We sell table tennis equipment to clubs and home players, and we pay for warranty returns.
We want a floor-standing ball launcher for the end of a table that collects the returned balls and throws them again, so that one person can train alone.

1. 3,000 a year. Factory cost at most €150 without catch net, control box and adapter, with tooling recovered in two years.
2. Takes ITTF 40+ balls (40.0 to 40.6 mm, 2.7 g) and holds 120 of them.
3. Delivers 25 to 80 balls a minute, at up to 18 m/s.
4. Gives topspin, backspin, sidespin or none, set separately from speed.
5. Aims by itself at a chosen spot or across a chosen width, out to both far corners of a 2,740 x 1,525 mm table.
6. Elevation is set by hand, without tools, from 15° down to 35° up, and holds against a 2 N m knock on the muzzle.
7. Collects over a width of at least 1,350 mm. No collecting edge stands above the 760 mm playing surface.
8. Rolls through an 800 mm doorway when put away. Mass at most 10 kg.
9. A hand pressing down with 10 N on any outer edge must not tip it.
10. Carries our catch net, under 1 kg. Its frame has two pairs of hooks for 4 mm holes, 44 mm apart in a pair, with the pairs 200 mm apart. Its side ties need 3 mm holes 106 mm apart.
11. Runs on our 12 V, 5 A adapter (5.5 x 2.5 mm plug) and draws at most 36 W in play. Our control box has a four-pin GX12 plug.
12. A dented ball comes out of the feed path without tools. Surfaces that wear on the ball can be changed with hand tools.
13. Used indoors, in dry and dusty halls.

**Design reasoning**

**What the table and the ball ask**

The far corners set the sweep. With the sweep axis about 245 mm behind the table's end, the angle is atan(762 / 2,985) = 14.3° each way. A ball at 18 m/s carries ½ × 0.0027 × 18² = 0.44 J, so 80 a minute take only 0.6 W. Wheel speed matters more than power. The worst load on the frame is the 10 N hand at the end of the collector, about 0.765 m from the middle, which gives 7.7 N m.

**Two wheels, because spin and speed must be separate**

One wheel against a fixed pad throws the ball at half its rim speed. For 18 m/s a 50 mm wheel would need 36 m/s, or 13,750 rpm, and every ball would spin hard. Two wheels throw at about their mean rim speed, and the difference between them makes the spin. At 9,000 rpm the rim runs at π × 0.05 × 150 = 23.6 m/s, which a small 12 V brushed motor reaches without a belt. Each motor gives 8 mN m, or 7.5 W at that speed.

The gap between the soft tyres is 37.5 mm, so a 40 mm ball presses 1.25 mm into each. The whole barrel rolls 90° each way in its collar to turn topspin into sidespin. The two throwing units balance each other, so an M5 thumb screw holds the roll: drawn up with 0.5 N m it presses with about 500 N, which at a friction of 0.15 holds 1.8 N m.

**Lifting balls from table height to the muzzle**

Balls land below 760 mm and leave at about 915 mm. A hopper above the head would need filling by hand. A belt with cups adds moving parts all the way up. I push an unbroken row of balls up a plain tube instead, so nothing moves in the riser but the balls.

The trough drains into a case under it. A four-pocket wheel there pushes each ball into the riser, and a leaf spring stops the row from falling back. The 455 mm of lift holds about 12 balls: 0.32 N × 0.033 m = 0.01 N m. Friction and the springs at the throw wheels add far more; I expect up to 0.23 N m, still to be tested. A 0.35 N m gear motor through 19 and 57 teeth gives 1.05 N m. That limit puts 32 N on a jammed ball, and the controller then backs the wheel off.

Balls arch over an outlet, so crossed helical gears on the same motor turn a stirrer. Its finger is a close-wound spring that gives way to a ball.

**Sweeping the riser, not only the head**

Turning only the head would make its hose twist as well as bend. The riser turns about the row of balls, so the hose bends only for tilt. It runs in two acetal bushes that span 70 mm with 0.2 mm of play, which lets it lean 0.16°.

A 20 mm crank rocks a 58 mm arm 20° each way. The 0.4 N m worm motor gives about 1.1 N m at mid-stroke. At 40 cycles a minute, a 0.7 kg head 152 mm out needs some 0.15 N m to reverse and a little more for bush friction. The worm holds a fixed aim without a brake. An encoder and one Hall switch set the spot or width.

The riser swings and counts toward the mass limit, so I keep it light. In aluminium, 50 mm outside and 43 mm inside, it weighs 0.45 kg; in steel it would weigh 1.3 kg.

**Tilt held by a rubber washer**

The head pivots between two cheeks, from 20° down to 40° up between stops. A hand knob drawn up with 1.5 N m presses with about 1,250 N on a 26 mm rubber washer. At a friction of 0.5 and a mean radius of 9.6 mm it holds 6 N m. The knock takes 2 N m and the head's weight about 0.6.

**Trays that fold**

A fixed collector 1.35 m wide passes an 800 mm doorway only end-on, so two trays fold up 95° on friction pivots. Their floors fall at least 5° toward the trough.

The cost aim decides their process. An injection tool over 660 mm long would have to be paid for by 6,000 trays a year. Vacuum forming over a simple tool, then routing, suits that number, and asks for draft and generous corners.

**One steel frame inside a plain case**

Inlet, feeder and riser must stay in line, so they screw to one C of 2.28 mm galvanised sheet, and the ABS shells take none of their load. With the C open, 7.7 N m on the trough would turn its deck about 1.5° and drop a tray's tip by about 20 mm. Two stays close it, with about 95 N in them.

Below, a steel post clamps in a tripod hub. The legs are 22 x 2.5 mm tube; with all balls and the 10 N hand on the left tray, one castor takes about 54 N, which acts 0.19 m out from the socket and bends the tube with 15 MPa. The post can be raised 60 mm.

**Processes**

- Moulded glass-filled nylon for plastics under load: hub, cheeks, tilt collar, motor carriers.
- Moulded ABS for covers, shells, channel and trough.
- Laser-cut and bent sheet for frame and brackets, which needs no press tools.
- Turned aluminium for the ball tubes, and turned steel for the shafts.
- Moulded spur gears, and hobbed helical gears.

Motors, castors, hose, small bushes, connectors and fasteners are bought.

**Wiring**

One board on the frame drives all four motors and limits their currents. Both wheel cables run outside the riser, with slack for sweep, tilt and roll, and end in one plug on the case's rear wall.

**Assembly and service**

The feeder is built on its own and slides into the frame from the open side. Post, riser and sweep drive follow, then board and shells. The trough plugs onto the inlet, and the stirrer goes in from above. The head goes on last, with two thumb screws and its plug. A hatch on two thumb screws opens the floor of the feed drum.

**Check against the brief**

1. Cost: not costed. The €150 and the tooling's recovery over 6,000 robots have to be worked out before release. Formed trays, direct-drive brushed motors and sheet parts serve it.
2. Balls: met; the narrowest tube is 43 mm. Trays sized for 120 balls, to be tested.
3. Rate and speed: to be tested. The feeder turns at about 27 rpm under load, which gives 107 pockets a minute, and the ball must reach 76% of rim speed.
4. Spin: met at lower speeds, by wheel speeds and 180° of roll. To be tested near 18 m/s: a ball that takes the full mean rim speed lets the wheels run at 23.6 and 2 × 18 − 23.6 = 12.4 m/s, but one that takes only 76% needs both at 23.6. If they can hardly differ, the throw motors need a faster winding, whose speed has to be tested and whose current counts toward the 36 W.
5. Aim: met from side to side, 20° against 14.3°. Missed for depth: how far the ball lands also depends on the elevation, which is set by hand. The controller must set depth by wheel speed, with a sensor on the barrel for tilt and roll, since spin bends the flight too, and with more pins in the head's plug. The sensor's place on the shaking barrel and its lead's slack for tilt and roll have to be worked out. Speed is then no longer free at a given spot, and how near to it the balls land has to be tested.
6. Elevation: met, −20° to +40°, and 6 N m by calculation.
7. Collector: width met, 1,490 mm. Height not yet shown, even with the post at its lowest, and to be tested: the highest rim is at 739.6 mm by the nominal sizes. I allow 0.6 mm at a tray's stop, 57.5 mm below its pivot, which lifts the tip by 6.8 mm; 0.7° of lean in the stand and its joints, or 9.3 mm; and 4 mm for the tray's warp, legs and castors. That makes 20.1 mm, and 759.7 mm at worst, but the last 0.3 mm hangs on my allowances. If they measure more, the legs must be shortened and 9 worked out again. On legs that stood 20 mm higher, some robots would pass 760 mm; the shorter ones drawn here cost 9 about 1 N.
8. Doorway and mass: met, about 525 mm across the castors and an estimated 8 kg.
9. Tipping: to be tested. I work out 12 N at the right tray's tip, with all balls on that side.
10. Net: met, with the hole spacings asked for; 1 kg bends its two brackets with about 2 MPa.
11. Supply: plugs met; 36 W to be tested. All four motors at their limits would ask 5.3 A, more than the adapter gives. So the controller pauses feeder and sweep while both wheels are near their limits, which leaves 2 × 2 A and 0.1 A for the electronics, or 4.1 A. That is still 49 W: if the wheels ask for it in play, the controller must hold the sum to 3 A, and 3 be tested that way.
12. Dented ball: met, at the drum by the hatch and in the riser by taking off the head. Two thumb screws hold it, since plain ones would ask for a screwdriver; that they stay tight as it sweeps is to be tested. Wheels: met, with two screws that free the throwing unit from the barrel, three for its guard, and a nut. Springs and feeder: met, with screws and clips. The hose is glued, so it changes together with its turntable and tilt collar.
13. Dust: to be tested. Nothing is sealed, and parts near the balls run dry.

Some weak spots stay open. I expect about one pocket in twenty to go up empty with clean balls, and one in five with sticky ones. A late ball can still be caught at the drum's lip; if that dents it, the lip's 8 mm radius must grow. The throw motors' own bearings carry the wheels. You pay for returns, so their life has to be tested; if it is short, the arbors need bearings of their own.

The model that follows doesn't yet have the barrel sensor and the head plug that 5 asks for, nor the faster throw motors that 4 may ask for. All three must be settled before you release it.

design.py (build123d, millimetres) builds the pieces and their assembly, and ends with product, the parts list, where each made piece names the folder of its shop programs. Its other words: bodies: what moves as one, the first standing still; joins: how the copies of a body hold; joints: a tree, each at 0 in the pose drawn; stops: copies that meet at the end of a range; loops: pins that close a linkage; couples: gears, screws, belts and cables; followers: pushed along until they touch; cables: drawn only; order: each copy with the way it comes from, and how far; show: about six seconds of the product at work; bends: pressed aside as the other moves; carries: the load of its use; yearly: how many are made in a year; spec: the ratings, loads, sizes and flows of such a product; drives: what moves each axis; tools: tool points with their payload. Part 1 of 4:

FILE: design.py
"""Two-wheel table tennis robot: tripod, feeder case, ball trough with folding trays, sweeping riser and throwing head."""

import functools
import math

from build123d import *


# ---------------------------------------------------------------- shared sizes
WALL = 2.5  # mouldings
DRAFT, LEAST_DRAFT = 0.6, 0.55
TUBE_D, BORE = 50, 43  # riser and barrel; the bore passes an ITTF 40+ ball
PILOT = {2.2: 1.75, 2.9: 2.3, 3.5: 2.8}  # for tapping screws in plastics
CLEAR = {2.2: 2.5, 2.5: 2.8, 2.9: 3.2, 3: 3.4, 3.5: 3.9, 4: 4.5, 5: 5.5, 6: 6.4}
PITCH = {2.5: 0.45, 3: 0.5, 4: 0.7, 5: 0.8, 6: 1, 8: 1.25}
CLIP_T, CLIP_GROOVE = 0.7, 0.8  # DIN 6799 E-clips
CLINCH_HOLE = {4: 5.4, 5: 6.4}  # for self-clinching nuts

# ---------------------------------------------------------------- stand
LEG_ANGLES, STAND_TURN, SPLAY, LEG_FOLD = (0, 120, 240), 183, 35, 28
LEG_D, LEG_WALL = 22, 2.5
LEG_PIVOT = (41, 358)  # radius and height of the sockets' bolts
CASTOR_H, CASTOR_D, CASTOR_W, CASTOR_TRAIL = 49, 40, 40, 16
CASTOR_TURNS = (300, 40, 355)
FOOT_T, FOOT_L = 7.94, 27
SOCKET_D, SOCKET_SEAT, SOCKET_FLOOR, SOCKET_END, SOCKET_CROSS = 29.4, -12, -15, -42, -32
EAR_IN, EAR_OUT, EAR_R = 9.2, 13, 11
HUB_D, HUB_FOOT, LUG_TOP, LUG_WALL, LUG_HALF, LUG_HEEL = 36.6, 327, 371, 3.5, 9.35, 23.5
LOBE_R, LOBE_AT, LOBE_T = 14, 23.5, 4
HUB_KNOB_Z, HUB_NUT_AT, HUB_NUT_END, HUB_BORE = 338, 18.4, 29, 28.15
POST_D, POST_WALL, POST_END, POST_LAP, PLUG_HEAD = 28, 2.5, 264, 3, 4
FLANGE_SIZE, FLANGE_T, FLANGE_SCREWS = (64, 76), 4.76, (48, 60)

# ---------------------------------------------------------------- case; heights count from its underside
CASE_Z, CASE_H, CASE_HALF = 389, 163, 72.5
CASE_FRONT, CASE_REAR, LIP_REAR, LIP_Z = -142, 151, 205, 139
CAP_AT, CAP_D, CAP_H = (50, 116), 48, 14
LOUVRES, LOUVRE_PITCH, LOUVRE_W, LOUVRE_R = 7, 4.6, 2, 17
INLET_Y, STIRRER_Y, RISER_Y = -51, 15, 110
CONTROL_AT, PANEL_HOLE = (9.5, 75), 12.2  # GX12 socket, left of the seam
SUPPLY_AT, SWITCH_AT, SWITCH_CUT = (-112, 35), (-112, 105), (19.2, 13)
HEAD_SOCKET_AT, HEAD_SOCKET_HOLE = (55, 100), 16.27  # GX16 socket, in a 41/64 inch hole in the rear wall, right of the seam
SWEEP_WINDOW = (150, 180, 58)  # front, rear and half width, under the cover
SOLE_SCREWS, COVER_SCREW = [(30, -70), (30, 116)], (33, 191)

# chassis, a C of sheet: sole, web and deck, closed by two stays under the trough
SHEET_T, SHEET_R = 2.28, 2.5
SOLE_Z, DECK_Z, WEB_X = 4, 159, 44
CHASSIS_Y, CHASSIS_LEFT, TAIL = (-92, 131), -42, (-52, 40, 142, 199)  # tail: left, right, front, rear
STAY_D, STAY_X, STAY_PITCH, STAY_THREAD = 10, -35.5, 68, 9
WEB_CABLE_HOLE, WEB_CLIP_SCREW, GROMMET_HOLE, SINK_D = (62, 143), (105, 117), 12, 6.8
SHELF_Z, SHELF_HALF, SHELF_LEFT, SHELF_TOP, SHELF_R = 130, 34, -34, 154, 2.5
SHELF_SCREWS, SENSOR_Z, SENSOR_SCREWS = [(86, 139), (124, 137)], 147.5, 19

# feeder
CHANNEL, BEND_R, RAMP, LIP_R = 44, 55, 15, 8
HATCH_WAY, HATCH_PLUG, HATCH_FLANGE, HATCH_SCREW_X = 45, (42, 44), (77, 49), 32
INLET_TOP, OUTLET_TOP = 147, 117
POCKETS, POCKET_R, POCKET_W, WHEEL_R, WHEEL_T = 4, 33, 42, 40, 3.5
HELIX_TEETH, HELIX_MODULE, HELIX_ANGLE, HELIX_HUB = 20, 1, 45, 16
PINION_TEETH, GEAR_TEETH, SPUR_MODULE, GEAR_FACE, GEAR_X = 19, 57, 1.5, 8, 28.8
HELIX_D = HELIX_TEETH * HELIX_MODULE / math.cos(math.radians(HELIX_ANGLE))
LAYSHAFT_AT = (STIRRER_Y + HELIX_D, CAP_AT[1])
SPUR_CENTRES = SPUR_MODULE * (PINION_TEETH + GEAR_TEETH) / 2
FEED_AT = (RISER_Y - POCKET_R, LAYSHAFT_AT[1] - math.sqrt(SPUR_CENTRES**2 - (RISER_Y - POCKET_R - LAYSHAFT_AT[0]) ** 2))
FEED_MOTOR_X, FEED_MOTOR_OFF, FEED_MOTOR_RING, FEED_MOTOR_SEAT = 19, 7, 15.5, 20
FEED_MOTOR_SCREWS, FEED_MOTOR_SPARES = (90, 210, 330), (0, 120, 240)  # makers clock the 37 mm gearbox's six threads in two ways
CHANNEL_OUTLINE = [(-88, INLET_TOP), (-88, 116), (-52, 58), (22, 11), (137, 11), (137, OUTLET_TOP), (74, OUTLET_TOP), (74, INLET_TOP)]
CHANNEL_SCREWS = [(-78.2, 134), (-47, 65), (30, 22), (126, 22), (-15, 136), (66, 140)]
CHANNEL_RECESSES = (6.8, 6.8, 6.8, 6.4, 6.8, 6.1)  # the two narrower ones locate the halves
CHANNEL_MOUNTS = [(-55, 126), (0, 61), (112, 28), (66, 123)]
STIRRER_RIBS = (133.5, 144.3)
SHAFT_6, SHAFT_8, FLAT_6, FLAT_8 = 5.96, 7.96, 2.5, 3  # flats: from the axis
SHAFT_END, GEAR_HUB = 43, 11.5
DRIVE_HUB, DRIVE_SCREWS = (-12.5, 14), (-8.3, 9)
STIRRER_HUB, STIRRER_HUB_D, STIRRER_SCREW = 15.1, 22, 9.5
STIRRER_CLIP = 146.6
STRIPPER_GAP = 1.2  # to each face of the pocket wheel
PAWL_AT, PAWL_SEAT = 81, 28.5
LEAF_T, LEAF_R, LEAF_HEEL = 0.3, 1.5, 4
PAWL_W, PAWL_RUNS, PAWL_BENDS = 14, (9, 25, 4), (-30, 75)
RETAINER_W, RETAINER_RUNS, RETAINER_BENDS = 6, (8.5, 15, 2.5), (-22, 52)

# stirrer and inlet
COUPLING_D, COUPLING_H, COUPLING_Z, COUPLING_SCREWS = 24, 18, 163.6, (4.5, 13.5)
ROD_D, ROD_H, ROD_HOLE = 6, 82, 20
ROD_HEAD_D, ROD_HEAD_H, ROD_HEAD_CONE, ROD_SOCKET, ROD_SCREW_Z = 16, 31, 4, 12, 6
FINGER_D, FINGER_WIRE, FINGER_L, FINGER_Z, FINGER_DIP, FINGER_BACK = 6, 1, 60, 22.5, 18, 1  # its tip passes at the height of the middles of balls that arch over the outlet
INLET_D, INLET_H, INLET_FLANGE, INLET_FLANGE_T = 56, 178, 80, 8
INLET_RING, INLET_SCREWS, INLET_LOCK_Z = 35, range(0, 360, 60), 171
DOWEL_D, DOWEL_L, DOWEL_TIP, DOWEL_ANGLE = 4, 18, 21.6, 270  # it keys the trough
SPIGOT_D, SPIGOT_FIT, SPIGOT_ENDS, SPIGOT_SCREW_Z = 47, 46.92, (-29, 16), 7

# sweep
ARM_L, CRANK_R, LINK_L, CRANK_AT, SWEEP = 58, 20, 36, (-36, 164.5), 20
ARM_TOP, ARM_T, ARM_H, ARM_SCREW_Z, ARM_SCREWS, MAGNET_AT = 153.2, 4, 20.2, -9, (90, 180), (31, -6)
CRANK_T, LINK_T, LINK_W = 4.76, 1.9, 11
SWEEP_MOTOR_HOLES, SPACER_H = [(x, y) for x in (-8, 25) for y in (-9, 9)], 5
BUSH_D, BUSH_PRESS, BUSH_L, BUSH_FLANGE, BUSH_FLANGE_T = 55, 0.08, 11, 61, 3
RING_D, RING_BORE, RING_H, RING_FOOT_D, RING_FOOT_H, RING_SPIGOT = 62, 51, 27.5, 70, 10, 5
RING_SCREW_R, RING_SCREWS, RING_THREAD, RING_LOCK = 31.5, (60, 120, 240, 300), 7.5, (270, 19.5)
RISER_ENDS, RISER_FIT, RISER_JOURNAL, CLAMP_D = (118, 444), 49.8, 73, 59
COVER_OUTLINE, COVER_H, COVER_WALL = [(66, 92), (66, 43), (22, 10)], 30, 2

# driver board
BOARD_AT, BOARD_SIZE, BOARD_T, BOARD_HOLES, STANDOFF_H = (-25, 62), (110, 70), 1.6, (100, 60), 8
PLUGS = {"feed": (-33, 27), "sweep": (-11, 27), "upper": (11, 27), "lower": (33, 27), "supply": (-36, -26), "control": (12, -27), "encoder": (25.6, -27), "hall": (38, -27)}

# ---------------------------------------------------------------- trough and trays
TROUGH_Y, TROUGH_HALF, PLATE_HALF = -24.5, 103.5, 126.5
PLATE_Z, PLATE_H, FRONT_H, FRONT_T, FRONT_SEAT, REAR_T = 643, 84, 87, 3, 2.4, 1.9
FLOOR_SCREWS, FLOOR_SCREW_Z = (-115, -65, 65, 115), 649.5
NECK_D, NECK_H, FLARE_R, FLOOR_SLOPE, SKIRT_Z = 52, 16, 60, 4.5, (642, 654.5)
FLOOR_GAIN = 0.7  # the wall thickens from the neck to the floor, which carries the trays
GRILLE_X, GRILLE_W, GRILLE_LINES, GRILLE_PITCH, LABEL_SIZE = 73, 65, 11, 6, (64, 74)
TRAY_PIVOT, TRAY_RISE, STOP_RIB = (115, 715), 1.2, 30
TRAY_T, TRAY_RIM, TRAY_ROOT, TRAY_TIP, TRAY_HALF, TRAY_FLANGE = 2.3, 11, -13, 650, 101.8, 110
FOLD, FOLD_STOP_W, FOLD_STOP_D, EAR_BEND_R, EAR_RUN = 95, 10, 4.5, 2, 5  # the lugs and ears that end the fold
TRAY_SEAT, TRAY_SEAT_END, TRAY_SEAT_AT, TRAY_SEAT_R = 8.5, 16, 119.5, 20  # the rim is cut flat at the root, and meets them with the wall's whole thickness
TRAY_PAD = (16, 4.3, 2)  # rubber friction washer, squeezed by 15%
TRAY_FLOOR, TRAY_TOE, TRAY_DRAFT, TRAY_FLANGE_FROM = -57.5, (615, -9), 2.6, 27
TRAY_GUTTER, TRAY_GUTTER_DEPTH = 66, (1.5, 8)
NET_HOLES = [((638, y), 4) for y in (-98, 0, 98)] + [((140 + 106 * k, side * 106.5), 3) for k in range(5) for side in (-1, 1)]  # in the flange: place, diameter
BRACKET_X, BRACKET_W, BRACKET_T, BRACKET_R, BRACKET_LEGS, BRACKET_TOP, BRACKET_HOLES = 100, 64, 1.52, 1.5, (24, 16), 729, 44

# ---------------------------------------------------------------- head; "along" counts from the tilt pivot to the muzzle
TABLE_Z, TABLE_D, TABLE_T, TABLE_RIM, TABLE_SOCKET, TABLE_SCREW_Z = 836, 108, 3, 10, 25, -18.5
HOSE_D, HOSE_R, HOSE_PITCH, HOSE_END, HOSE_RING = 46.8, 64, 3.2, 20.5, 13
HOSE_SOCKET_D, HOSE_CUFF = 52, 11  # the hose's smooth cuff is glued into a socket of the tilt collar
TILT_AT, TILT, TILT_RANGE, ROLL_RANGE = (40, 913.5), 6, (-20, 40), 90
CHEEK_X, CHEEK_T, CHEEK_NOSE, CHEEK_SCREWS, CHEEK_SCREW_AT = 42, 3.5, 16, (-12, 6), 2.4
TRIM_SECTIONS, TRIM_WALL = [(0, 0, 26, 8.3), (56, -35, 5, 2.8)], 1.4  # height, middle, half width, crown
STOP_R, STOP_W, TAIL_HALF = (13.5, 17), 5, 3  # the ear's tail ends the tilt between two lugs of the cheek
PIVOT_D, PIVOT_FIT, PIVOT_FLAT, PIVOT_FLATS, PIVOT_HEAD, PIVOT_L = 10, 9.95, 3.5, (3.6, 7.5), (18, 2.5), 19
COLLAR_D, COLLAR_ALONG, COLLAR_FACE_T, COLLAR_EAR, COLLAR_EAR_R = 82, (12, 42), 3, (37.2, 41), 13
LOCK_ALONG, LOCK_ANGLES, LOCK_NUT_AT, GROOVE_D, GROOVE_W = 30, (45, 225), 28.2, 47, 5.4
PEG_R, PEG_D, PEG_HALF, TICKS = 31, 3.6, 6, 24
KNOB_D, KNOB_H, KNOB_FLUTES, KNOB_GRIP, KNOB_HUB_D, KNOB_CAP_D, KNOB_CAP_T = 49, 15.5, 12, 10, 16, 42, 1.5
BARREL_ALONG, WINDOW, ROLL_RING = (21, 118), (39, 19.5), (67, 58, 42.3, 52)
THROW_ALONG, THROW_D, THROW_W, THROW_GAP, THROW_HUB_D = 83, 50, 14, 37.5, 40
THROW_AT = (THROW_D + THROW_GAP) / 2
CARRIER_SCREWS, CARRIER_ALONG, CARRIER_R, CARRIER_T, CARRIER_OVER, SADDLE_HALF = (60, 88), (50, 112), 34, 3, 13, 10
CARRIER_X, MOTOR_X = TUBE_D / 2 + LEAF_T, 16.5
LEAF_SLOT = (63, 85, 7)
CAN_D, CAN_END, CAN_WALL, CAN_SCREW_R, CAN_VENT_R = 48, 64.5, 2, 19.5, 9.5
HEAD_CABLE, CAN_CABLE_X, CAN_CABLE_HOLE = 3, 57, 6
GUARD_END, GUARD_WALL, GUARD_SCREW_R, GUARD_SCREWS, GUARD_DRAFT = -16, 1.8, 29.5, (0, 90, 180), 2.2
ARBOR_ENDS, ARBOR_COLLAR, ARBOR_SCREW_X = (-16, 13.5), 10, 10.2


# ================================================================ helpers
def sin(angle):
    return math.sin(math.radians(angle))


def cos(angle):
    return math.cos(math.radians(angle))


def tan(angle):
    return math.tan(math.radians(angle))


def polar(radius, angle, z=0):
    return Vector(radius * cos(angle), radius * sin(angle), z)


def flat(point):
    return point.X, point.Y


def facing(point, way, across=None):
    """A place at point whose z axis is way."""
    return Plane(origin=point, z_dir=way, x_dir=across).location


def radial(radius, angle, z):
    """A place on a cylinder about z that looks outward; its x axis is the cylinder's."""
    return facing(polar(radius, angle, z), polar(1, angle), (0, 0, 1))


def pin(d, start, end, draft=0.0):
    """A round solid along z, d across at start, that narrows toward end by its draft."""
    plane, length = Plane((0, 0, start), x_dir=(1, 0, 0), z_dir=(0, 0, math.copysign(1, end - start))), abs(end - start)
    return Solid.make_cone(d / 2, d / 2 - length * tan(draft), length, plane) if draft else Solid.make_cylinder(d / 2, length, plane)


def block(x, y, z, draft=0.0):
    """A block between pairs of sizes, that narrows from the first z to the second by its draft."""
    less = abs(z[1] - z[0]) * tan(draft)
    rims = [Wire.make_polygon([(min(x) + k, min(y) + k, h), (max(x) - k, min(y) + k, h), (max(x) - k, max(y) - k, h), (min(x) + k, max(y) - k, h)]) for k, h in zip((0, less), z)]
    return Solid.make_loft(rims, ruled=True)


def outline(points, radii=None):
    """A face through corner points, each rounded by its radius."""
    with BuildSketch() as sketch:
        Polygon(*points, align=None)
        for point, radius in zip(points, radii or ()):
            if radius:
                fillet(sketch.vertices().sort_by_distance((*point, 0))[0], radius)
    face = sketch.face()
    return face if face.normal_at().Z > 0 else -face


def prism(face, start, end, draft=0.0):
    """A face of the XY plane, drawn from one height to another with draft."""
    solid = Solid.extrude(Pos(0, 0, start) * face, (0, 0, end - start))
    if draft:
        sides = solid.faces().filter_by(lambda f: abs(f.normal_at().Z) < 0.01)
        solid = solid.draft(sides, Plane((0, 0, start), z_dir=(0, 0, math.copysign(1, end - start))), draft)
    return solid


def turned(profile):
    """A solid about z from points (radius, z)."""
    return Solid.revolve(Face(Wire.make_polygon([(r, 0, z) for r, z in profile])), 360, Axis.Z)


def tube_profile(outer, inner, low, high, edge=0.5, lead=0.5):
    a, b = outer / 2, inner / 2
    return [(b + lead, low), (a - edge, low), (a, low + edge), (a, high - edge), (a - edge, high), (b + lead, high), (b, high - lead), (b, low + lead)]


def d_bore(d, height, start, end, draft=0.0, double=False):
    """A round bore with a flat on +x, or on both sides, that widens toward end by its draft."""
    return pin(d, start, end, -draft) & block((-height if double else -d, height), (-d, d), (start, end), -draft)


def cut(*solids):
    add(solids, mode=Mode.SUBTRACT)


def tooth_ring(teeth, module, backlash, helix=0):
    """The cross-section of an involute gear of 20 degrees, with a tooth on +x."""
    pitch = teeth * module / cos(helix) / 2
    pressure = math.atan(tan(20) / cos(helix))
    base, tip, root = pitch * math.cos(pressure), pitch + module, pitch - 1.25 * module

    def half(radius):
        angle = math.acos(min(base / radius, 1))
        return math.degrees(math.pi / teeth / 2 - backlash / pitch / 2 + math.tan(pressure) - pressure - math.tan(angle) + angle)

    low = max(base, root)
    flank, edges = (low, (low + tip) / 2, tip), []
    for middle in (k * 360 / teeth for k in range(teeth)):
        for side in (-1, 1):
            edges.append(Edge.make_three_point_arc(*(polar(r, middle + side * half(r)) for r in flank)))
            if low > root:
                edges.append(Edge.make_line(polar(root, middle + side * half(low)), polar(low, middle + side * half(low))))
        edges.append(Edge.make_line(polar(tip, middle - half(tip)), polar(tip, middle + half(tip))))
        edges.append(Edge.make_line(polar(root, middle + half(low)), polar(root, middle + 360 / teeth - half(low))))
    return Face(Wire(edges))


def strip(runs, bends, thickness, radius):
    """The side view of a bent strip whose underside starts at the origin along +x; a positive bend turns up."""
    sides = []
    for height in (0, thickness):
        point, heading, edges = Vector(0, height), 0, []
        for run, bend in zip(runs, (*bends, 0)):
            edges.append(Edge.make_line(point, point := point + polar(run, heading)))
            if bend:
                turn = math.copysign(90, bend)
                r = radius + (thickness - height if bend > 0 else height)
                centre = point + polar(r, heading + turn)
                edges.append(Edge.make_three_point_arc(point, centre + polar(r, heading - turn + bend / 2), point := centre + polar(r, heading - turn + bend)))
                heading += bend
        sides.append((edges, point))
    (under, a), (over, b) = sides
    return Face(Wire([*under, Edge.make_line(a, b), *over, Edge.make_line((0, 0), (0, thickness))]))


def across_y(face, low, high):
    """A side view in (x, z), drawn from one y to another."""
    return Solid.extrude(Plane.XZ.offset(-low) * face, (0, high - low, 0))


def across_x(face, low, high):
    """A side view in (y, z), drawn from one x to another."""
    return Solid.extrude(Plane.YZ.offset(low) * face, (high - low, 0, 0))


# ================================================================ stand
HUB_TOP = CASE_Z + SOLE_Z - FLANGE_T
HUB_WAIST = (HUB_TOP - HUB_FOOT) / 2
LEG_END = -(LEG_PIVOT[1] - CASTOR_H - FOOT_T) / cos(SPLAY)
FOOT_R = LEG_PIVOT[0] - LEG_END * sin(SPLAY)
LUG_FRAME = Pos(LEG_PIVOT[0], 0, LEG_PIVOT[1] - HUB_FOOT) * Rot(0, -SPLAY, 0)


def lug(wall):
    """A hub lug before its slanted seat is cut; with a wall, the room inside it."""
    half, top = LUG_HALF - wall, LUG_TOP - HUB_FOOT - wall
    body = block((HUB_D / 2 - 0.3 if wall else 8, 75), (-half, half), (0, top), DRAFT)
    return body - LUG_FRAME * block((EAR_R + 3 - wall, 80), (-20, 20), (-80, 80))


def under_lug():
    """What lies below a lug: the socket's shoulder seats outboard of the bolt when the leg is spread, and inboard when it is folded."""
    shoulder = [(LUG_FRAME * Rot(0, fold, 0) * Pos(x, 0, SOCKET_SEAT)).position for fold, x in ((LEG_FOLD, -17), (LEG_FOLD, -2), (0, 2), (0, 50))]
    return across_y(outline([(LUG_HEEL, -1), *((p.X, p.Z) for p in shoulder), (shoulder[-1].X, -1)]), -30, 30)


def make_tripod_hub(drilled=True):
    nut_z = HUB_KNOB_Z - HUB_FOOT
    with BuildPart() as hub:
        add(pin(HUB_D, 0, 2 * HUB_WAIST, 1))
        with PolarLocations(LOBE_AT, len(LEG_ANGLES), 60):
            add(pin(2 * LOBE_R, 0, LOBE_T, 1))
        for angle in LEG_ANGLES:
            add(Rot(0, 0, angle) * (lug(0) - under_lug() - lug(LUG_WALL)))
        with Locations(Rot(0, 0, 180)):  # holds the clamp knob's nut
            add(block((15, HUB_NUT_END), (-8, 8), (1, nut_z + 9), DRAFT))
            cut(block((HUB_NUT_AT - 0.3, HUB_NUT_AT + 5.5), (-5.25, 5.25), (nut_z + 9, nut_z - 5.8), DRAFT))
        cut(*(pin(HUB_BORE - 0.9, HUB_WAIST, end, -0.8) for end in (-1, 2 * HUB_WAIST + 1)))
        if drilled:
            cut(pin(HUB_BORE, 0, 2 * HUB_WAIST))
            for angle in LEG_ANGLES:
                cut(Rot(0, 0, angle) * LUG_FRAME * Rot(90, 0, 0) * pin(5.1, -12, 12))
            cut(radial(0, 180, nut_z) * pin(CLEAR[6], 10, HUB_NUT_END))
    return hub.part


def make_leg_socket(drilled=True):
    with BuildPart() as socket:
        add(pin(SOCKET_D, SOCKET_END, EAR_R, LEAST_DRAFT))
        ear = outline([(-EAR_R - 0.4, SOCKET_SEAT), (EAR_R + 0.4, SOCKET_SEAT), (EAR_R, EAR_R), (-EAR_R, EAR_R)], (0, 0, EAR_R - 1, EAR_R - 1))
        ears = [across_y(ear, -20, 20) & block((-20, 20), (side * EAR_IN, side * (EAR_OUT + 0.1)), (SOCKET_SEAT, EAR_R), LEAST_DRAFT) for side in (-1, 1)]
        cut(block((-20, 20), (-20, 20), (SOCKET_SEAT, EAR_R + 1)) - ears)
        cut(pin(LEG_D + 0.2, SOCKET_FLOOR, SOCKET_END - 1, -LEAST_DRAFT))
        if drilled:
            with Locations(Rot(90, 0, 0)):
                cut(pin(5.1, -20, 20), Pos(0, SOCKET_CROSS) * pin(4.1, -20, 20))
    return socket.part


def make_leg():
    with BuildPart() as leg:
        with BuildSketch(Plane.XY.offset(SOCKET_FLOOR)):
            Circle(LEG_D / 2)
            Circle(LEG_D / 2 - LEG_WALL, mode=Mode.SUBTRACT)
        extrude(amount=LEG_END - SOCKET_FLOOR - LEG_D)
        split(bisect_by=Plane((0, 0, LEG_END), z_dir=(sin(SPLAY), 0, cos(SPLAY))))
        cut(Pos(0, 0, SOCKET_CROSS) * Rot(90, 0, 0) * pin(4.1, -20, 20))
    return leg.part


def make_leg_foot():
    with BuildPart() as foot:
        with BuildSketch():
            SlotOverall(FOOT_L, LEG_D)
            Circle(4, mode=Mode.SUBTRACT)  # takes an M8 castor stem
        extrude(amount=FOOT_T)
    return foot.part


POST_L = HUB_TOP + POST_LAP - POST_END


def make_post():
    with BuildPart() as post:
        with BuildSketch():
            Circle(POST_D / 2)
            Circle(POST_D / 2 - POST_WALL, mode=Mode.SUBTRACT)
        extrude(amount=POST_L)
    return post.part


FLANGE_HOLES = [(x * FLANGE_SCREWS[0] / 2, y * FLANGE_SCREWS[1] / 2) for x in (-1, 1) for y in (-1, 1)]


def make_post_flange():
    with BuildPart() as flange:
        with BuildSketch():
            RectangleRounded(*FLANGE_SIZE, 5)
            Circle(POST_D / 2 + 0.15, mode=Mode.SUBTRACT)
            with Locations(FLANGE_HOLES):
                Circle(CLEAR[5] / 2, mode=Mode.SUBTRACT)
        extrude(amount=FLANGE_T)
    return flange.part


# ================================================================ chassis
BEND_X = WEB_X - SHEET_R
DECK_UNDER = DECK_Z - SHEET_T
BOARD_SCREWS = [(x * BOARD_HOLES[0] / 2, y * BOARD_HOLES[1] / 2) for x in (-1, 1) for y in (-1, 1)]
INLET_HOLES = [(INLET_RING * cos(a), INLET_Y + INLET_RING * sin(a)) for a in INLET_SCREWS]
STAY_HOLES = [(STAY_X, INLET_Y + side * STAY_PITCH / 2) for side in (-1, 1)]
RING_HOLES = [(RING_SCREW_R * cos(a), RISER_Y + RING_SCREW_R * sin(a)) for a in RING_SCREWS]
SOLE_NUTS, DECK_NUTS = ([(side * x, y) for x, y in screws for side in (-1, 1)] for screws in ([*SOLE_SCREWS, (HATCH_SCREW_X, FEED_AT[0])], [COVER_SCREW]))
# countersunk holes, as places that look out of the chassis
DECK_SINKS, SOLE_SINKS = [Pos(*p, DECK_Z) for p in INLET_HOLES + STAY_HOLES], [Pos(*p, SOLE_Z) * Rot(180, 0, 0) for p in STAY_HOLES]
# holes as (place, diameter)
SOLE_HOLES = [(p, CLINCH_HOLE[5]) for p in FLANGE_HOLES] + [(p, CLINCH_HOLE[4]) for p in SOLE_NUTS]
WEB_HOLES = ([(p, CLEAR[3.5]) for p in CHANNEL_MOUNTS] + [(p, CLEAR[4]) for p in SHELF_SCREWS] + [(WEB_CABLE_HOLE, GROMMET_HOLE), (WEB_CLIP_SCREW, CLINCH_HOLE[4])]
             + [((BOARD_AT[0] + x, BOARD_AT[1] + y), 4.2) for x, y in BOARD_SCREWS])
DECK_HOLES = ([((0, INLET_Y), INLET_D + 0.3), ((0, RISER_Y), BUSH_D + 0.2), (CRANK_AT, 8)]
              + [((CRANK_AT[0] + x, CRANK_AT[1] + y), CLEAR[3]) for x, y in SWEEP_MOTOR_HOLES]
              + [(p, CLEAR[3]) for p in RING_HOLES] + [(p, CLINCH_HOLE[4]) for p in DECK_NUTS])
# holes as (place, diameter, tapped)
SHELF_HOLES = [(p, CLINCH_HOLE[4], False) for p in SHELF_SCREWS] + [((RISER_Y + side * SENSOR_SCREWS / 2, SENSOR_Z), 3, True) for side in (-1, 1)]


def sole_outline():
    front, rear = CHASSIS_Y
    return outline([(CHASSIS_LEFT, front), (BEND_X, front), (BEND_X, rear), (CHASSIS_LEFT, rear)], (5, 0, 0, 5))


def hatch_opening():
    (y, _), half = FEED_AT, HATCH_WAY / 2
    return outline([(-half, y - half), (half, y - half), (half, y + half), (-half, y + half)], (1.5,) * 4)


def deck_outline():
    (front, rear), (left, right, start, end), slot = CHASSIS_Y, TAIL, ROD_D / 2 + 2
    corners = [((CHASSIS_LEFT, front), 5), ((BEND_X, front), 0), ((BEND_X, rear), 0), ((right, rear), 0), ((right, end), 5), ((left, end), 5), ((left, start), 5), ((CHASSIS_LEFT, rear), 5),
               ((CHASSIS_LEFT, STIRRER_Y + slot), 2), ((slot, STIRRER_Y + slot), 4), ((slot, STIRRER_Y - slot), 4), ((CHASSIS_LEFT, STIRRER_Y - slot), 2)]
    return outline(*zip(*corners))


def make_chassis():
    with BuildPart() as chassis:
        web = strip((0.01, DECK_Z - SOLE_Z - 2 * (SHEET_R + SHEET_T), 0.01), (90, 90), SHEET_T, SHEET_R)
        add(Pos(BEND_X - 0.01, 0, SOLE_Z) * across_y(web, *CHASSIS_Y))
        add(prism(sole_outline(), SOLE_Z, SOLE_Z + SHEET_T))
        add(prism(deck_outline(), DECK_UNDER, DECK_Z))
        cut(*(Pos(*p) * pin(d, 0, SOLE_Z + 5) for p, d in SOLE_HOLES), prism(hatch_opening(), 0, SOLE_Z + 5))
        cut(*(Pos(*p) * pin(d, DECK_Z - 5, DECK_Z + 1) for p, d in DECK_HOLES))
        cut(*(place * (pin(SINK_D, 0, -2, 45) + pin(CLEAR[3], 0, -5)) for place in DECK_SINKS + SOLE_SINKS))
        cut(*(Plane.YZ * Pos(*p) * pin(d, WEB_X - 1, WEB_X + 5) for p, d in WEB_HOLES))
    return chassis.part


STAY_L = DECK_UNDER - SOLE_Z - SHEET_T


def make_stay():
    with BuildPart() as stay:
        add(pin(STAY_D, 0, STAY_L))
        chamfer(stay.edges().filter_by(GeomType.CIRCLE), 0.3)
        cut(pin(3, 0, STAY_THREAD), pin(3, STAY_L, STAY_L - STAY_THREAD))
    return stay.part


SHELF_BEND = WEB_X - SHEET_T - SHELF_R
SHELF_Y = (RISER_Y - SHELF_HALF, RISER_Y + SHELF_HALF)


def shelf_outline():
    return outline([(SHELF_LEFT, SHELF_Y[0]), (SHELF_BEND, SHELF_Y[0]), (SHELF_BEND, SHELF_Y[1]), (SHELF_LEFT, SHELF_Y[1])], (20, 0, 0, 20))


def make_bearing_bracket():
    with BuildPart() as bracket:
        add(prism(shelf_outline(), SHELF_Z - SHEET_T, SHELF_Z))
        upstand = strip((0.01, SHELF_TOP - SHELF_Z - SHELF_R), (90,), SHEET_T, SHELF_R)
        add(Pos(SHELF_BEND - 0.01, 0, SHELF_Z - SHEET_T) * across_y(upstand, *SHELF_Y))
        cut(Pos(0, RISER_Y) * pin(BUSH_D, SHELF_Z - 5, SHELF_Z + 1))
        cut(*(Plane.YZ * Pos(*p) * pin(d, WEB_X - 5, WEB_X + 1) for p, d, _ in SHELF_HOLES))
    return bracket.part


# ================================================================ case shells; x runs to the rear, y up, z outward from the seam
def case_outline(inset):
    k = inset
    return outline([(CASE_FRONT + k, k), (CASE_REAR - k, k), (CASE_REAR - k, LIP_Z + k), (LIP_REAR - k, LIP_Z + k), (LIP_REAR - k, CASE_H - k), (CASE_FRONT + k, CASE_H - k)],
                   (10 - k, 20 - k, 1.5 + k, 7 - k, 7 - k, 7 - k))


@functools.cache
def case_body(inset):
    """Half of the case, less inset all round."""
    with BuildPart() as half:
        add(prism(case_outline(inset), 0, CASE_HALF - inset, DRAFT))
        fillet(half.faces().sort_by(Axis.Z)[-1].edges(), 5 - inset)
    return half.solid()


def shell_room():
    """What the mould's core fills: the shell, and its notches out to faces that lean 3 degrees."""
    lean = block((CASE_FRONT, LIP_REAR), (-5, CASE_H + 3), (0, CASE_HALF), 3)
    return case_body(0) + [notch & lean for notch in case_notches()]


def case_notches():
    """Openings that the two shells share: inlet, stirrer shaft, riser, sweep drive, post flange and hatch."""
    top, (front, rear, half) = CASE_H, SWEEP_WINDOW
    rounds = [facing((y, top, 0), (0, 1, 0), (0, 0, -1)) * pin(d, -5, 3) for y, d in ((INLET_Y, INLET_D + 0.6), (STIRRER_Y, ROD_D + 2), (RISER_Y, RING_FOOT_D + 1))]
    below = [block((y - size[1] / 2 - 2.8, y + size[1] / 2 + 2.8), (-5, 7), (-3, size[0] / 2 + 0.8), 3) for y, size in ((0, FLANGE_SIZE), (FEED_AT[0], HATCH_FLANGE))]
    return [*rounds, block((front, rear), (top - 8, top + 6), (-3, half), 3), *below]


def cap_body(inset):
    with BuildPart() as cap:
        with Locations(CAP_AT):
            add(pin(CAP_D - 2 * inset, CASE_HALF - WALL - 1 if inset else CASE_HALF - 1, CASE_HALF + CAP_H - inset, 2))
        fillet(cap.faces().sort_by(Axis.Z)[-1].edges(), 3.5 - inset)
    return cap.solid()


def shell_holes():
    """Places of the screw holes, looking out of the shell."""
    return [facing((y, x * tan(DRAFT), x), (0, -1, 0)) for x, y in SOLE_SCREWS] + [facing((COVER_SCREW[1], CASE_H, COVER_SCREW[0]), (0, 1, 0))]


CONTROL_PLACE = facing((CASE_FRONT + CONTROL_AT[0] * tan(DRAFT), CONTROL_AT[1], CONTROL_AT[0]), (-cos(DRAFT), 0, sin(DRAFT)), (0, 1, 0))
HEAD_SOCKET_PLACE = facing((CASE_REAR - HEAD_SOCKET_AT[0] * tan(DRAFT), HEAD_SOCKET_AT[1], HEAD_SOCKET_AT[0]), (cos(DRAFT), 0, sin(DRAFT)), (0, 1, 0))


def case_shell(drilled):
    with BuildPart() as shell:
        add(case_body(0))
        cut(case_body(WALL))
        for x, y in SOLE_SCREWS:  # seats for the chassis
            add(block((y - 5, y + 5), (0, SOLE_Z + 0.28), (CASE_HALF - 2, x - 6), LEAST_DRAFT) & case_body(1))
        x, y = COVER_SCREW
        add(block((y - 5, y + 5), (DECK_Z - 0.18, CASE_H), (CASE_HALF - 2, x - 6), LEAST_DRAFT) & case_body(1))
        if drilled:
            cut(*(place * pin(CLEAR[4], -6, 2) for place in shell_holes()))
    return shell.part


def make_right_shell(drilled=True):
    with BuildPart() as shell:
        add(case_shell(drilled))
        cut(prism(case_outline(WALL / 2), -1, 2.2))  # rebate for the other shell's tongue
        cut(*case_notches())
        with BuildSketch(Plane.XY.offset(CASE_HALF)):
            with Locations(SUPPLY_AT):
                Circle(PANEL_HOLE / 2)
            with Locations(SWITCH_AT):
                Rectangle(*SWITCH_CUT)
        extrude(amount=-WALL - 1, mode=Mode.SUBTRACT)
        if drilled:
            cut(HEAD_SOCKET_PLACE * pin(HEAD_SOCKET_HOLE, -4, 1))
    return shell.part


def make_left_shell(drilled=True):
    with BuildPart() as shell:
        add(case_shell(drilled))
        add(prism(case_outline(WALL / 2 + 0.15), -2, 0) - prism(case_outline(WALL), -3, 1))  # tongue
        add(cap_body(0))
        cut(cap_body(WALL))
        with BuildSketch(Plane.XY.offset(CASE_HALF + CAP_H)):
            for k in range(LOUVRES):
                rise = (k - LOUVRES // 2) * LOUVRE_PITCH
                with Locations((CAP_AT[0], CAP_AT[1] + rise)):
                    SlotOverall(2 * math.sqrt(LOUVRE_R**2 - rise**2), LOUVRE_W)
        extrude(amount=-WALL - 0.5, mode=Mode.SUBTRACT)
        cut(*case_notches())
        if drilled:
            cut(CONTROL_PLACE * pin(PANEL_HOLE, -4, 1))
        mirror(about=Plane.YZ, mode=Mode.REPLACE)
    return shell.part


# ================================================================ feeder; the channel halves lie like the shells
PLATE_IN, PLATE_OUT = CHANNEL / 2, CHANNEL / 2 + WALL
FEED_MOTOR_AT = (LAYSHAFT_AT[0] + FEED_MOTOR_OFF, LAYSHAFT_AT[1])
PAWL_WINDOW = (PAWL_AT + 5, OUTLET_TOP + 1)  # open at the top, since the pawl's tip rises as it swings out
DRUM_R = POCKET_R + CHANNEL / 2


def ball_way(grow):
    """The side view of the inlet, its bend and ramp, the wheel's drum and the outlet."""
    half, entry = CHANNEL / 2 + grow, Vector(FEED_AT[0] - POCKET_R, FEED_AT[1])
    ramp = (entry.X - INLET_Y - BEND_R * (1 - sin(RAMP))) / cos(RAMP)
    foot = entry + polar(ramp, 180 - RAMP)
    centre = foot + polar(BEND_R, 90 - RAMP)
    with BuildSketch() as way:
        with BuildLine():
            for radius in (BEND_R - half, BEND_R + half):
                Line((centre.X - radius, INLET_TOP + 9), (centre.X - radius, centre.Y))
                arc = CenterArc(centre, radius, 180, 90 - RAMP)
                Line(arc @ 1, arc @ 1 + polar(ramp, -RAMP))
            Line((INLET_Y - half, INLET_TOP + 9), (INLET_Y + half, INLET_TOP + 9))
            Line(entry + polar(half, 90 - RAMP), entry - polar(half, 90 - RAMP))
        make_face()
        add(Pos(*FEED_AT) * (Face(Wire.make_circle(POCKET_R + half)) & outline([(-80, -80), (80, -80), (80, 0), (-80, 0)])))
        add(outline([(RISER_Y - half, FEED_AT[1]), (RISER_Y + half, FEED_AT[1]), (RISER_Y + half, INLET_TOP), (RISER_Y - half, INLET_TOP)]))
        with Locations(FEED_AT):
            Circle(WHEEL_R + 2 + grow)
        fillet(way.vertices().sort_by_distance(Vector(FEED_AT) + polar(DRUM_R + grow, 180 + RAMP))[0], LIP_R - grow)  # the lip between ramp and drum
    return way.sketch


@functools.cache
def channel_half():
    with BuildPart() as half:
        add(prism(outline(CHANNEL_OUTLINE, (3, 20, 20, 12, 8, 1, 2, 3)), PLATE_IN, PLATE_OUT, 1.5))
        with BuildSketch() as walls:
            add(ball_way(WALL))
            add(ball_way(0), mode=Mode.SUBTRACT)
            add(outline([(-99, INLET_TOP - 0.5), (36, INLET_TOP - 0.5), (36, 85), (76, 85), (76, OUTLET_TOP - 0.5), (150, OUTLET_TOP - 0.5), (150, 170), (-99, 170)]), mode=Mode.SUBTRACT)
            with Locations((FEED_AT[0], FEED_AT[1] - DRUM_R)):  # the hatch closes the drum here
                Rectangle(HATCH_WAY, 20, mode=Mode.SUBTRACT)
        for wall in walls.faces():
            add(prism(wall, PLATE_IN, 0, DRAFT))
        stripper = RISER_Y - CHANNEL / 2  # it straddles the pocket wheel, and lifts each ball out of its pocket into the riser
        add(block((stripper - WALL, stripper), (FEED_AT[1], FEED_AT[1] + WHEEL_R + 3), (PLATE_IN, WHEEL_T / 2 + STRIPPER_GAP), DRAFT))
        for z in STIRRER_RIBS:  # seats of the stirrer shaft's bushes
            add(block((STIRRER_Y - 10, STIRRER_Y + 10), (z - WALL / 2, z + WALL / 2), (PLATE_IN, 0), DRAFT))
        cut(facing((STIRRER_Y, 0, 0), (0, 1, 0), (0, 0, -1)) * pin(8, STIRRER_RIBS[0] - 3, INLET_TOP))
    return half.part


def screw_wells():
    return [Pos(*p) * pin(6.4, 4.2, PLATE_OUT + 1, -DRAFT) for p in CHANNEL_SCREWS]


BUSH_SEATS = {"right": [(FEED_AT, 10, 28.5), (LAYSHAFT_AT, 8, 27)], "left": [(FEED_AT, 8, 27)]}  # place, bore, end


def bush_seats(side, drilled):
    """The bosses for the shafts' bushes, and their bores, which are cored and then reamed."""
    for place, bore, end in BUSH_SEATS[side]:
        yield Pos(*place) * pin(bore + 5, PLATE_OUT, end, 2), Pos(*place) * (pin(bore, PLATE_IN, end) if drilled else pin(bore - 0.8, PLATE_IN, end, -1))


def make_right_channel(drilled=True):
    with BuildPart() as half:
        add(channel_half())
        with Locations(CHANNEL_SCREWS):
            add(pin(10.6, PLATE_IN, 0, DRAFT))
            cut(pin(CLEAR[2.9] + 0.3, 0, 5))
        cut(*(Pos(*p) * pin(d, 0, 1.7) for p, d in zip(CHANNEL_SCREWS, CHANNEL_RECESSES)))  # for the other half's bosses
        cut(*screw_wells())
        with Locations(CHANNEL_MOUNTS):
            add(pin(7.5, PLATE_OUT, WEB_X, DRAFT))
            cut(pin(PILOT[3.5] + 0.1, WEB_X, PLATE_OUT, LEAST_DRAFT))
        for boss, bore in bush_seats("right", drilled):
            add(boss)
            cut(bore)
    return half.part


def motor_recess():
    return Pos(*FEED_MOTOR_AT) * pin(2 * FEED_MOTOR_SEAT, FEED_MOTOR_X, PLATE_OUT + 1, -2)


def boss_cores():
    return [Pos(*p) * pin(PILOT[2.9] + 0.6, 10, PLATE_OUT, -DRAFT) for p in CHANNEL_SCREWS]


def make_left_channel(drilled=True):
    with BuildPart() as half:
        add(channel_half())
        with Locations(CHANNEL_SCREWS):
            add(pin(6.45, PLATE_IN, -1.7, DRAFT))
            cut(pin(PILOT[2.9] + 0.1, -1.7, 10, LEAST_DRAFT))
        with Locations(FEED_MOTOR_AT):
            add(pin(2 * (FEED_MOTOR_SEAT + WALL), PLATE_IN, FEED_MOTOR_X - WALL, 2))
            cut(*(Pos(polar(FEED_MOTOR_RING, a)) * pin(CLEAR[3], FEED_MOTOR_X - WALL, PLATE_IN) for a in FEED_MOTOR_SCREWS + FEED_MOTOR_SPARES))
        cut(*boss_cores(), motor_recess(), Pos(*LAYSHAFT_AT) * pin(12.3, FEED_MOTOR_X - WALL, PLATE_IN))
        for boss, bore in bush_seats("left", drilled):
            add(boss)
            cut(bore)
        with Locations((RISER_Y, PAWL_AT)):
            add(pin(7.5, PLATE_OUT, PAWL_SEAT, 2))
            cut(pin(PILOT[2.9], PLATE_IN, PAWL_SEAT))
        cut(block((RISER_Y - PAWL_W / 2 - 0.8, RISER_Y + PAWL_W / 2 + 0.8), PAWL_WINDOW, (PLATE_IN, PLATE_OUT), -3))
        mirror(about=Plane.YZ, mode=Mode.REPLACE)
    return half.part


def hatch_body(inset):
    """The hatch's plug, whose top lies a little outside the drum's wall; with an inset, the room in it."""
    x, y = (size / 2 - inset for size in HATCH_PLUG)
    return block((-x, x), (-y, y), (-WALL if inset else 0, 20), 1) - facing((0, 0, FEED_AT[1] - SOLE_Z), (1, 0, 0)) * pin(2 * (DRUM_R + 0.3 + inset), -30, 30)


def make_hatch():
    """The floor of the drum: it comes off from under the case, and a dented ball or dirt drops out."""
    with BuildPart() as hatch:
        with BuildSketch() as flange:
            RectangleRounded(*HATCH_FLANGE, 2)
        add([prism(flange.face(), 0, -WALL, 1), hatch_body(0)])
        cut(hatch_body(WALL), *(Pos(side * HATCH_SCREW_X, 0) * pin(CLEAR[4], 0, -WALL) for side in (-1, 1)))
    return hatch.part


WHEEL_HUB = (-14, PLATE_IN - 1.3)


def make_pocket_wheel():
    with BuildPart() as wheel:
        with BuildSketch() as star:
            Circle(WHEEL_R)
            with PolarLocations(POCKET_R, POCKETS, 180 / POCKETS):
                Circle(POCKET_W / 2, mode=Mode.SUBTRACT)
            fillet(star.vertices().filter_by(lambda v: Vector(v).length > WHEEL_R - 0.1), 2)
        add(prism(star.face(), -WHEEL_T / 2, WHEEL_T / 2, 1))
        for end in WHEEL_HUB:
            add(pin(13, 0, end, DRAFT))
        cut(d_bore(8.05, FLAT_8 + 0.05, WHEEL_HUB[0], 0, double=True), pin(8.1, 0, WHEEL_HUB[1], -DRAFT))
    return wheel.part


def spur_gear(teeth, bore, height, ribs):
    rim, hub, web = SPUR_MODULE * (teeth / 2 - 1.25) - WALL, bore / 2 + WALL, (GEAR_FACE - WALL) / 2
    with BuildPart() as gear:
        add(prism(tooth_ring(teeth, SPUR_MODULE, 0.15), 0, GEAR_FACE))
        for face, floor in ((0, web), (GEAR_FACE, GEAR_FACE - web)):
            spokes = [Rot(0, 0, k * 360 / ribs) * block((0, rim + 1), (-0.9, 0.9), (floor, face), 2) for k in range(ribs)]
            cut(pin(2 * rim, face, floor, 2) - [pin(2 * hub, floor, face, 2), *spokes])
        add(pin(2 * hub, GEAR_FACE - web, GEAR_HUB, 1))
        cut(d_bore(bore + 0.05, height + 0.05, 0, GEAR_HUB, double=True))
    return gear.part


def make_feed_pinion():
    return spur_gear(PINION_TEETH, 6, FLAT_6, 0)


def make_feed_gear():
    return spur_gear(GEAR_TEETH, 8, FLAT_8, 6)


HELIX_BACKLASH = 0.15


def helical_profile(low, high, hub_d):
    """The turned blank of a helical gear, whose teeth lie about z = 0."""
    tip, hub, face = HELIX_D / 2 + HELIX_MODULE, hub_d / 2, GEAR_FACE / 2
    below = [(hub - 0.5, low), (hub, low + 0.5), (hub, -face)] if low < -face else []
    return [(3.4, low), *below, (tip, -face), (tip, face), (hub, face), (hub, high - 0.5), (hub - 0.5, high), (3.4, high), (3, high - 0.4), (3, low + 0.4)]


def helical_gear(low, high, hub_d, screws):
    twist = math.degrees(GEAR_FACE * tan(HELIX_ANGLE) / (HELIX_D / 2))
    section = Pos(0, 0, -GEAR_FACE / 2) * Rot(0, 0, -twist / 2) * tooth_ring(HELIX_TEETH, HELIX_MODULE, HELIX_BACKLASH, HELIX_ANGLE)
    blank = turned(helical_profile(low, high, hub_d))
    with BuildPart() as gear:
        add(Solid.extrude_linear_with_rotation(section, (0, 0, 0), (0, 0, GEAR_FACE), twist))  # right-handed
        cut(pin(hub_d + 2, low, high))
        add(blank & pin(hub_d + 2, low, high))
        cut(*(radial(0, 0, z) * pin(4, 0, hub_d / 2) for z in screws))
    return gear.part


def make_drive_gear():
    return helical_gear(*DRIVE_HUB, HELIX_HUB, DRIVE_SCREWS)


def make_stirrer_gear():
    return helical_gear(-GEAR_FACE / 2, STIRRER_HUB, STIRRER_HUB_D, [STIRRER_SCREW])


GEAR_CLIP = GEAR_X + GEAR_HUB + 0.1
# shafts: diameter, ends, grooves as (from, diameter), flats on +x and on -x as (from, to), the flats' height, a thinner journal as (to, diameter)
LAYSHAFT = (SHAFT_6, (3, SHAFT_END), [(GEAR_CLIP, 4)], ([(3, 13), (GEAR_X, SHAFT_END)], [(GEAR_X, SHAFT_END)]), FLAT_6, None)
FEED_SHAFT = (SHAFT_8, (-28, SHAFT_END), [(WHEEL_HUB[0] - 0.1 - CLIP_GROOVE, 5), (GEAR_CLIP, 5)], 2 * ([(1.2 - PLATE_IN, 0), (GEAR_X, SHAFT_END)],), FLAT_8, (1.2 - PLATE_IN, SHAFT_6))
STIRRER_FOOT, STIRRER_HEAD = CAP_AT[1] - GEAR_FACE / 2, COUPLING_Z + COUPLING_H / 2
STIRRER_L = STIRRER_HEAD - STIRRER_FOOT
STIRRER_SHAFT = (SHAFT_6, (0, STIRRER_L), [(STIRRER_CLIP - STIRRER_FOOT, 4)], ([(0, 17), (STIRRER_L - 8, STIRRER_L)],), FLAT_6, None)


def shaft(d, ends, grooves, flats, height, journal):
    with BuildPart() as rod:
        add(pin(d, *ends))
        if journal:
            cut(pin(d + 1, ends[0], journal[0]) - pin(journal[1], ends[0], journal[0]))
        chamfer(rod.edges().group_by(Axis.Z)[0] + rod.edges().group_by(Axis.Z)[-1], 0.4)
        cut(*(pin(d + 1, z, z + CLIP_GROOVE) - pin(root, z, z + CLIP_GROOVE) for z, root in grooves))
        cut(*(block((side * height, side * d), (-d, d), span) for side, spans in zip((1, -1), flats) for span in spans))
    return rod.part


def make_layshaft():
    return shaft(*LAYSHAFT)


def make_feed_shaft():
    return shaft(*FEED_SHAFT)


def make_stirrer_shaft():
    return shaft(*STIRRER_SHAFT)


def leaf_spring(width, runs, bends):
    with BuildPart() as leaf:
        add(Pos(-LEAF_HEEL, 0, 0) * across_y(strip(runs, bends, LEAF_T, LEAF_R), -width / 2, width / 2))
        cut(pin(CLEAR[2.9], -1, 1))
    return leaf.part


def make_feed_pawl():
    """Keeps the row of balls in the riser from falling back."""
    return leaf_spring(PAWL_W, PAWL_RUNS, PAWL_BENDS)


def make_ball_retainer():
    """Holds the next ball 11 mm short of the throw wheels, and flicks it into them once the row pushes it over the crest."""
    return leaf_spring(RETAINER_W, RETAINER_RUNS, RETAINER_BENDS)


# ================================================================ stirrer and inlet
COUPLING_PROFILE = tube_profile(COUPLING_D, ROD_D + 0.03, 0, COUPLING_H, 1, 0.4)


def make_coupling():
    with BuildPart() as coupling:
        add(turned(COUPLING_PROFILE))
        cut(*(radial(0, 0, z) * pin(4, 0, COUPLING_D / 2) for z in COUPLING_SCREWS))
    return coupling.part


def make_stirrer():
    with BuildPart() as rod:
        add(pin(ROD_D, 0, ROD_H))
        chamfer(rod.edges().filter_by(GeomType.CIRCLE), 0.5)
    return rod.part


ROD_HEAD_PROFILE = [(ROD_HEAD_D / 2 - 0.5, 0), (ROD_HEAD_D / 2, 0.5), (ROD_HEAD_D / 2, ROD_HEAD_H - ROD_HEAD_CONE), (ROD_HEAD_D / 2 - ROD_HEAD_CONE, ROD_HEAD_H)]
FINGER_PLACE = Pos(0, 0, FINGER_Z) * Rot(0, 90 + FINGER_DIP, 0) * Pos(0, 0, -FINGER_BACK)

def make_stirrer_head():
    """Round, so that nothing rigid sweeps the trough."""
    with BuildPart() as head:
        add(turned([(0, ROD_SOCKET), (ROD_D / 2 + 0.015, ROD_SOCKET), (ROD_D / 2 + 0.015, 0.4), (ROD_D / 2 + 0.4, 0), *ROD_HEAD_PROFILE, (0, ROD_HEAD_H)]))
        cut(FINGER_PLACE * pin(FINGER_D + 0.1, 0, ROD_HEAD_D), radial(0, 180, ROD_SCREW_Z) * pin(4, 0, ROD_HEAD_D / 2))
    return head.part


def make_stirrer_finger():
    """A close-wound spring."""
    with BuildPart() as finger:
        with BuildLine():
            coil = Helix(FINGER_WIRE + 0.05, FINGER_L - FINGER_WIRE, (FINGER_D - FINGER_WIRE) / 2, center=(0, 0, FINGER_WIRE / 2))
        with BuildSketch(Plane(coil @ 0, z_dir=coil % 0)):
            Circle(FINGER_WIRE / 2)
        sweep(is_frenet=True)
    return finger.part


INLET_L = INLET_H - DECK_UNDER
INLET_PROFILE = [(SPIGOT_D / 2 + 0.5, -INLET_FLANGE_T), (INLET_FLANGE / 2 - 0.3, -INLET_FLANGE_T), (INLET_FLANGE / 2, 0.3 - INLET_FLANGE_T), (INLET_FLANGE / 2, 0), (INLET_D / 2, 0), (INLET_D / 2, INLET_L - 0.8),
                 (INLET_D / 2 - 0.8, INLET_L), (SPIGOT_D / 2 + 0.5, INLET_L), (SPIGOT_D / 2, INLET_L - 0.5), (SPIGOT_D / 2, 0.5 - INLET_FLANGE_T)]
INLET_LOCKS = (180, 270)


def make_inlet_collar():
    with BuildPart() as collar:
        add(turned(INLET_PROFILE))
        cut(*(Pos(polar(INLET_RING, a)) * pin(3, -INLET_FLANGE_T, 0) for a in INLET_SCREWS))
        cut(*(radial(0, a, INLET_LOCK_Z - DECK_UNDER) * pin(4, 20, INLET_D / 2) for a in INLET_LOCKS))
        cut(radial(0, DOWEL_ANGLE, -INLET_FLANGE_T / 2) * pin(DOWEL_D - 0.02, 20, INLET_FLANGE / 2))
    return collar.part


SPIGOT_PROFILE = tube_profile(SPIGOT_FIT, BORE, *SPIGOT_ENDS, 0.4, 1)
NECK_SCREWS = (0, 90, 180, 270)
KEY_SLOT = (DOWEL_D + 0.1, DECK_UNDER - INLET_FLANGE_T / 2 - INLET_H + 0.5)  # its width, and the middle of its round end


def make_spigot():
    with BuildPart() as spigot:
        add(turned(SPIGOT_PROFILE))
        cut(*(radial(0, a, SPIGOT_SCREW_Z) * pin(3, 18, SPIGOT_D / 2) for a in NECK_SCREWS))
        with BuildSketch(Plane(radial(20, DOWEL_ANGLE, SPIGOT_ENDS[0]))):  # for the collar's dowel
            SlotCenterToCenter(2 * (KEY_SLOT[1] - SPIGOT_ENDS[0]), KEY_SLOT[0])
        extrude(amount=5, mode=Mode.SUBTRACT)
    return spigot.part


# ================================================================ sweep
RISER_L = RISER_ENDS[1] - RISER_ENDS[0]
RISER_PROFILE = tube_profile(TUBE_D, BORE, 0, RISER_L, 0.5, 2)
TABLE_SCREWS = (0, 180)
RISER_HOLES = [(a, ARM_TOP + ARM_SCREW_Z - RISER_ENDS[0]) for a in ARM_SCREWS] + [(a, TABLE_Z + TABLE_SCREW_Z - CASE_Z - RISER_ENDS[0]) for a in TABLE_SCREWS]


def make_riser():
    with BuildPart() as riser:
        add(turned(RISER_PROFILE))
        cut(pin(TUBE_D + 1, 0, RISER_JOURNAL) - pin(RISER_FIT, 0, RISER_JOURNAL))  # it runs in the bushes here
        cut(*(radial(0, a, z) * pin(4, 18, TUBE_D / 2) for a, z in RISER_HOLES))
    return riser.part


RING_SEAT = RING_H - BUSH_L - 0.5
RING_UPPER = [(RING_D / 2 - 0.5, RING_H), (RING_D / 2, RING_H - 0.5), (RING_D / 2, RING_FOOT_H), (RING_FOOT_D / 2 - 0.8, RING_FOOT_H), (RING_FOOT_D / 2, RING_FOOT_H - 0.8)]
RING_LOWER = [(BUSH_D / 2 - 0.4, -RING_SPIGOT), (BUSH_D / 2, 0.4 - RING_SPIGOT), (BUSH_D / 2, 0)]
RING_INSIDE = [(BUSH_D / 2 + 0.5, RING_H), (BUSH_D / 2, RING_H - 0.5), (BUSH_D / 2, RING_SEAT), (RING_BORE / 2, RING_SEAT)]


def make_riser_collar():
    """It stands on the deck and carries the upper bush; its spigot keeps the riser arm from lifting."""
    with BuildPart() as collar:
        add(turned([*RING_UPPER, (RING_FOOT_D / 2, 0), *RING_LOWER[::-1], (RING_BORE / 2, -RING_SPIGOT), *RING_INSIDE[::-1]]))
        cut(*(Pos(polar(RING_SCREW_R, a)) * pin(3, 0, RING_THREAD) for a in RING_SCREWS))
        cut(radial(0, *RING_LOCK) * pin(4, 20, RING_D / 2))
    return collar.part


BUSH_OUTSIDE = [((BUSH_D + BUSH_PRESS) / 2 - 0.5, -BUSH_L), ((BUSH_D + BUSH_PRESS) / 2, 1 - BUSH_L), ((BUSH_D + BUSH_PRESS) / 2, 0), (BUSH_FLANGE / 2, 0)]


def make_riser_bush():
    """One is pressed into the collar; the other into the bearing bracket, where its flange carries the riser arm."""
    with BuildPart() as bush:
        add(turned([*BUSH_OUTSIDE, (BUSH_FLANGE / 2, BUSH_FLANGE_T - 0.5), (BUSH_FLANGE / 2 - 0.5, BUSH_FLANGE_T), (TUBE_D / 2 + 0.5, BUSH_FLANGE_T), (TUBE_D / 2, BUSH_FLANGE_T - 0.5), (TUBE_D / 2, -BUSH_L)]))
    return bush.part


def make_riser_arm(drilled=True):
    at, z = MAGNET_AT
    with BuildPart() as arm:
        add(pin(CLAMP_D, 0, -ARM_H, DRAFT))
        add(prism(outline([(-13, 20), (13, 20), (5, ARM_L + 5), (-5, ARM_L + 5)], (0, 0, 4.5, 4.5)), 0, -ARM_T, 1))
        with Locations(Rot(0, 0, -SWEEP)):  # holds the magnet that marks one end of the sweep
            add(block((at - 3, at + 4.8), (-5, 5), (0, z - 5), DRAFT))
            cut(block((at - 0.1, at + 3.1), (-3.1, 3.1), (0, z - 3), DRAFT))
        cut(pin(RISER_FIT + 0.15, -ARM_H, 0, -LEAST_DRAFT), Pos(0, ARM_L) * pin(4, 0, -ARM_T))
        if drilled:
            cut(*(radial(0, a, ARM_SCREW_Z) * pin(4.1, 20, CLAMP_D / 2) for a in ARM_SCREWS))
    return arm.part


def crank_outline():
    with BuildSketch() as crank:
        lean = math.degrees(math.acos(2 / CRANK_R))
        with BuildLine():
            hub, tip = CenterArc((0, 0), 7, lean, 360 - 2 * lean), CenterArc((CRANK_R, 0), 5, -lean, 2 * lean)
            Line(hub @ 1, tip @ 0)
            Line(tip @ 1, hub @ 0)
        make_face()
    return crank.face()
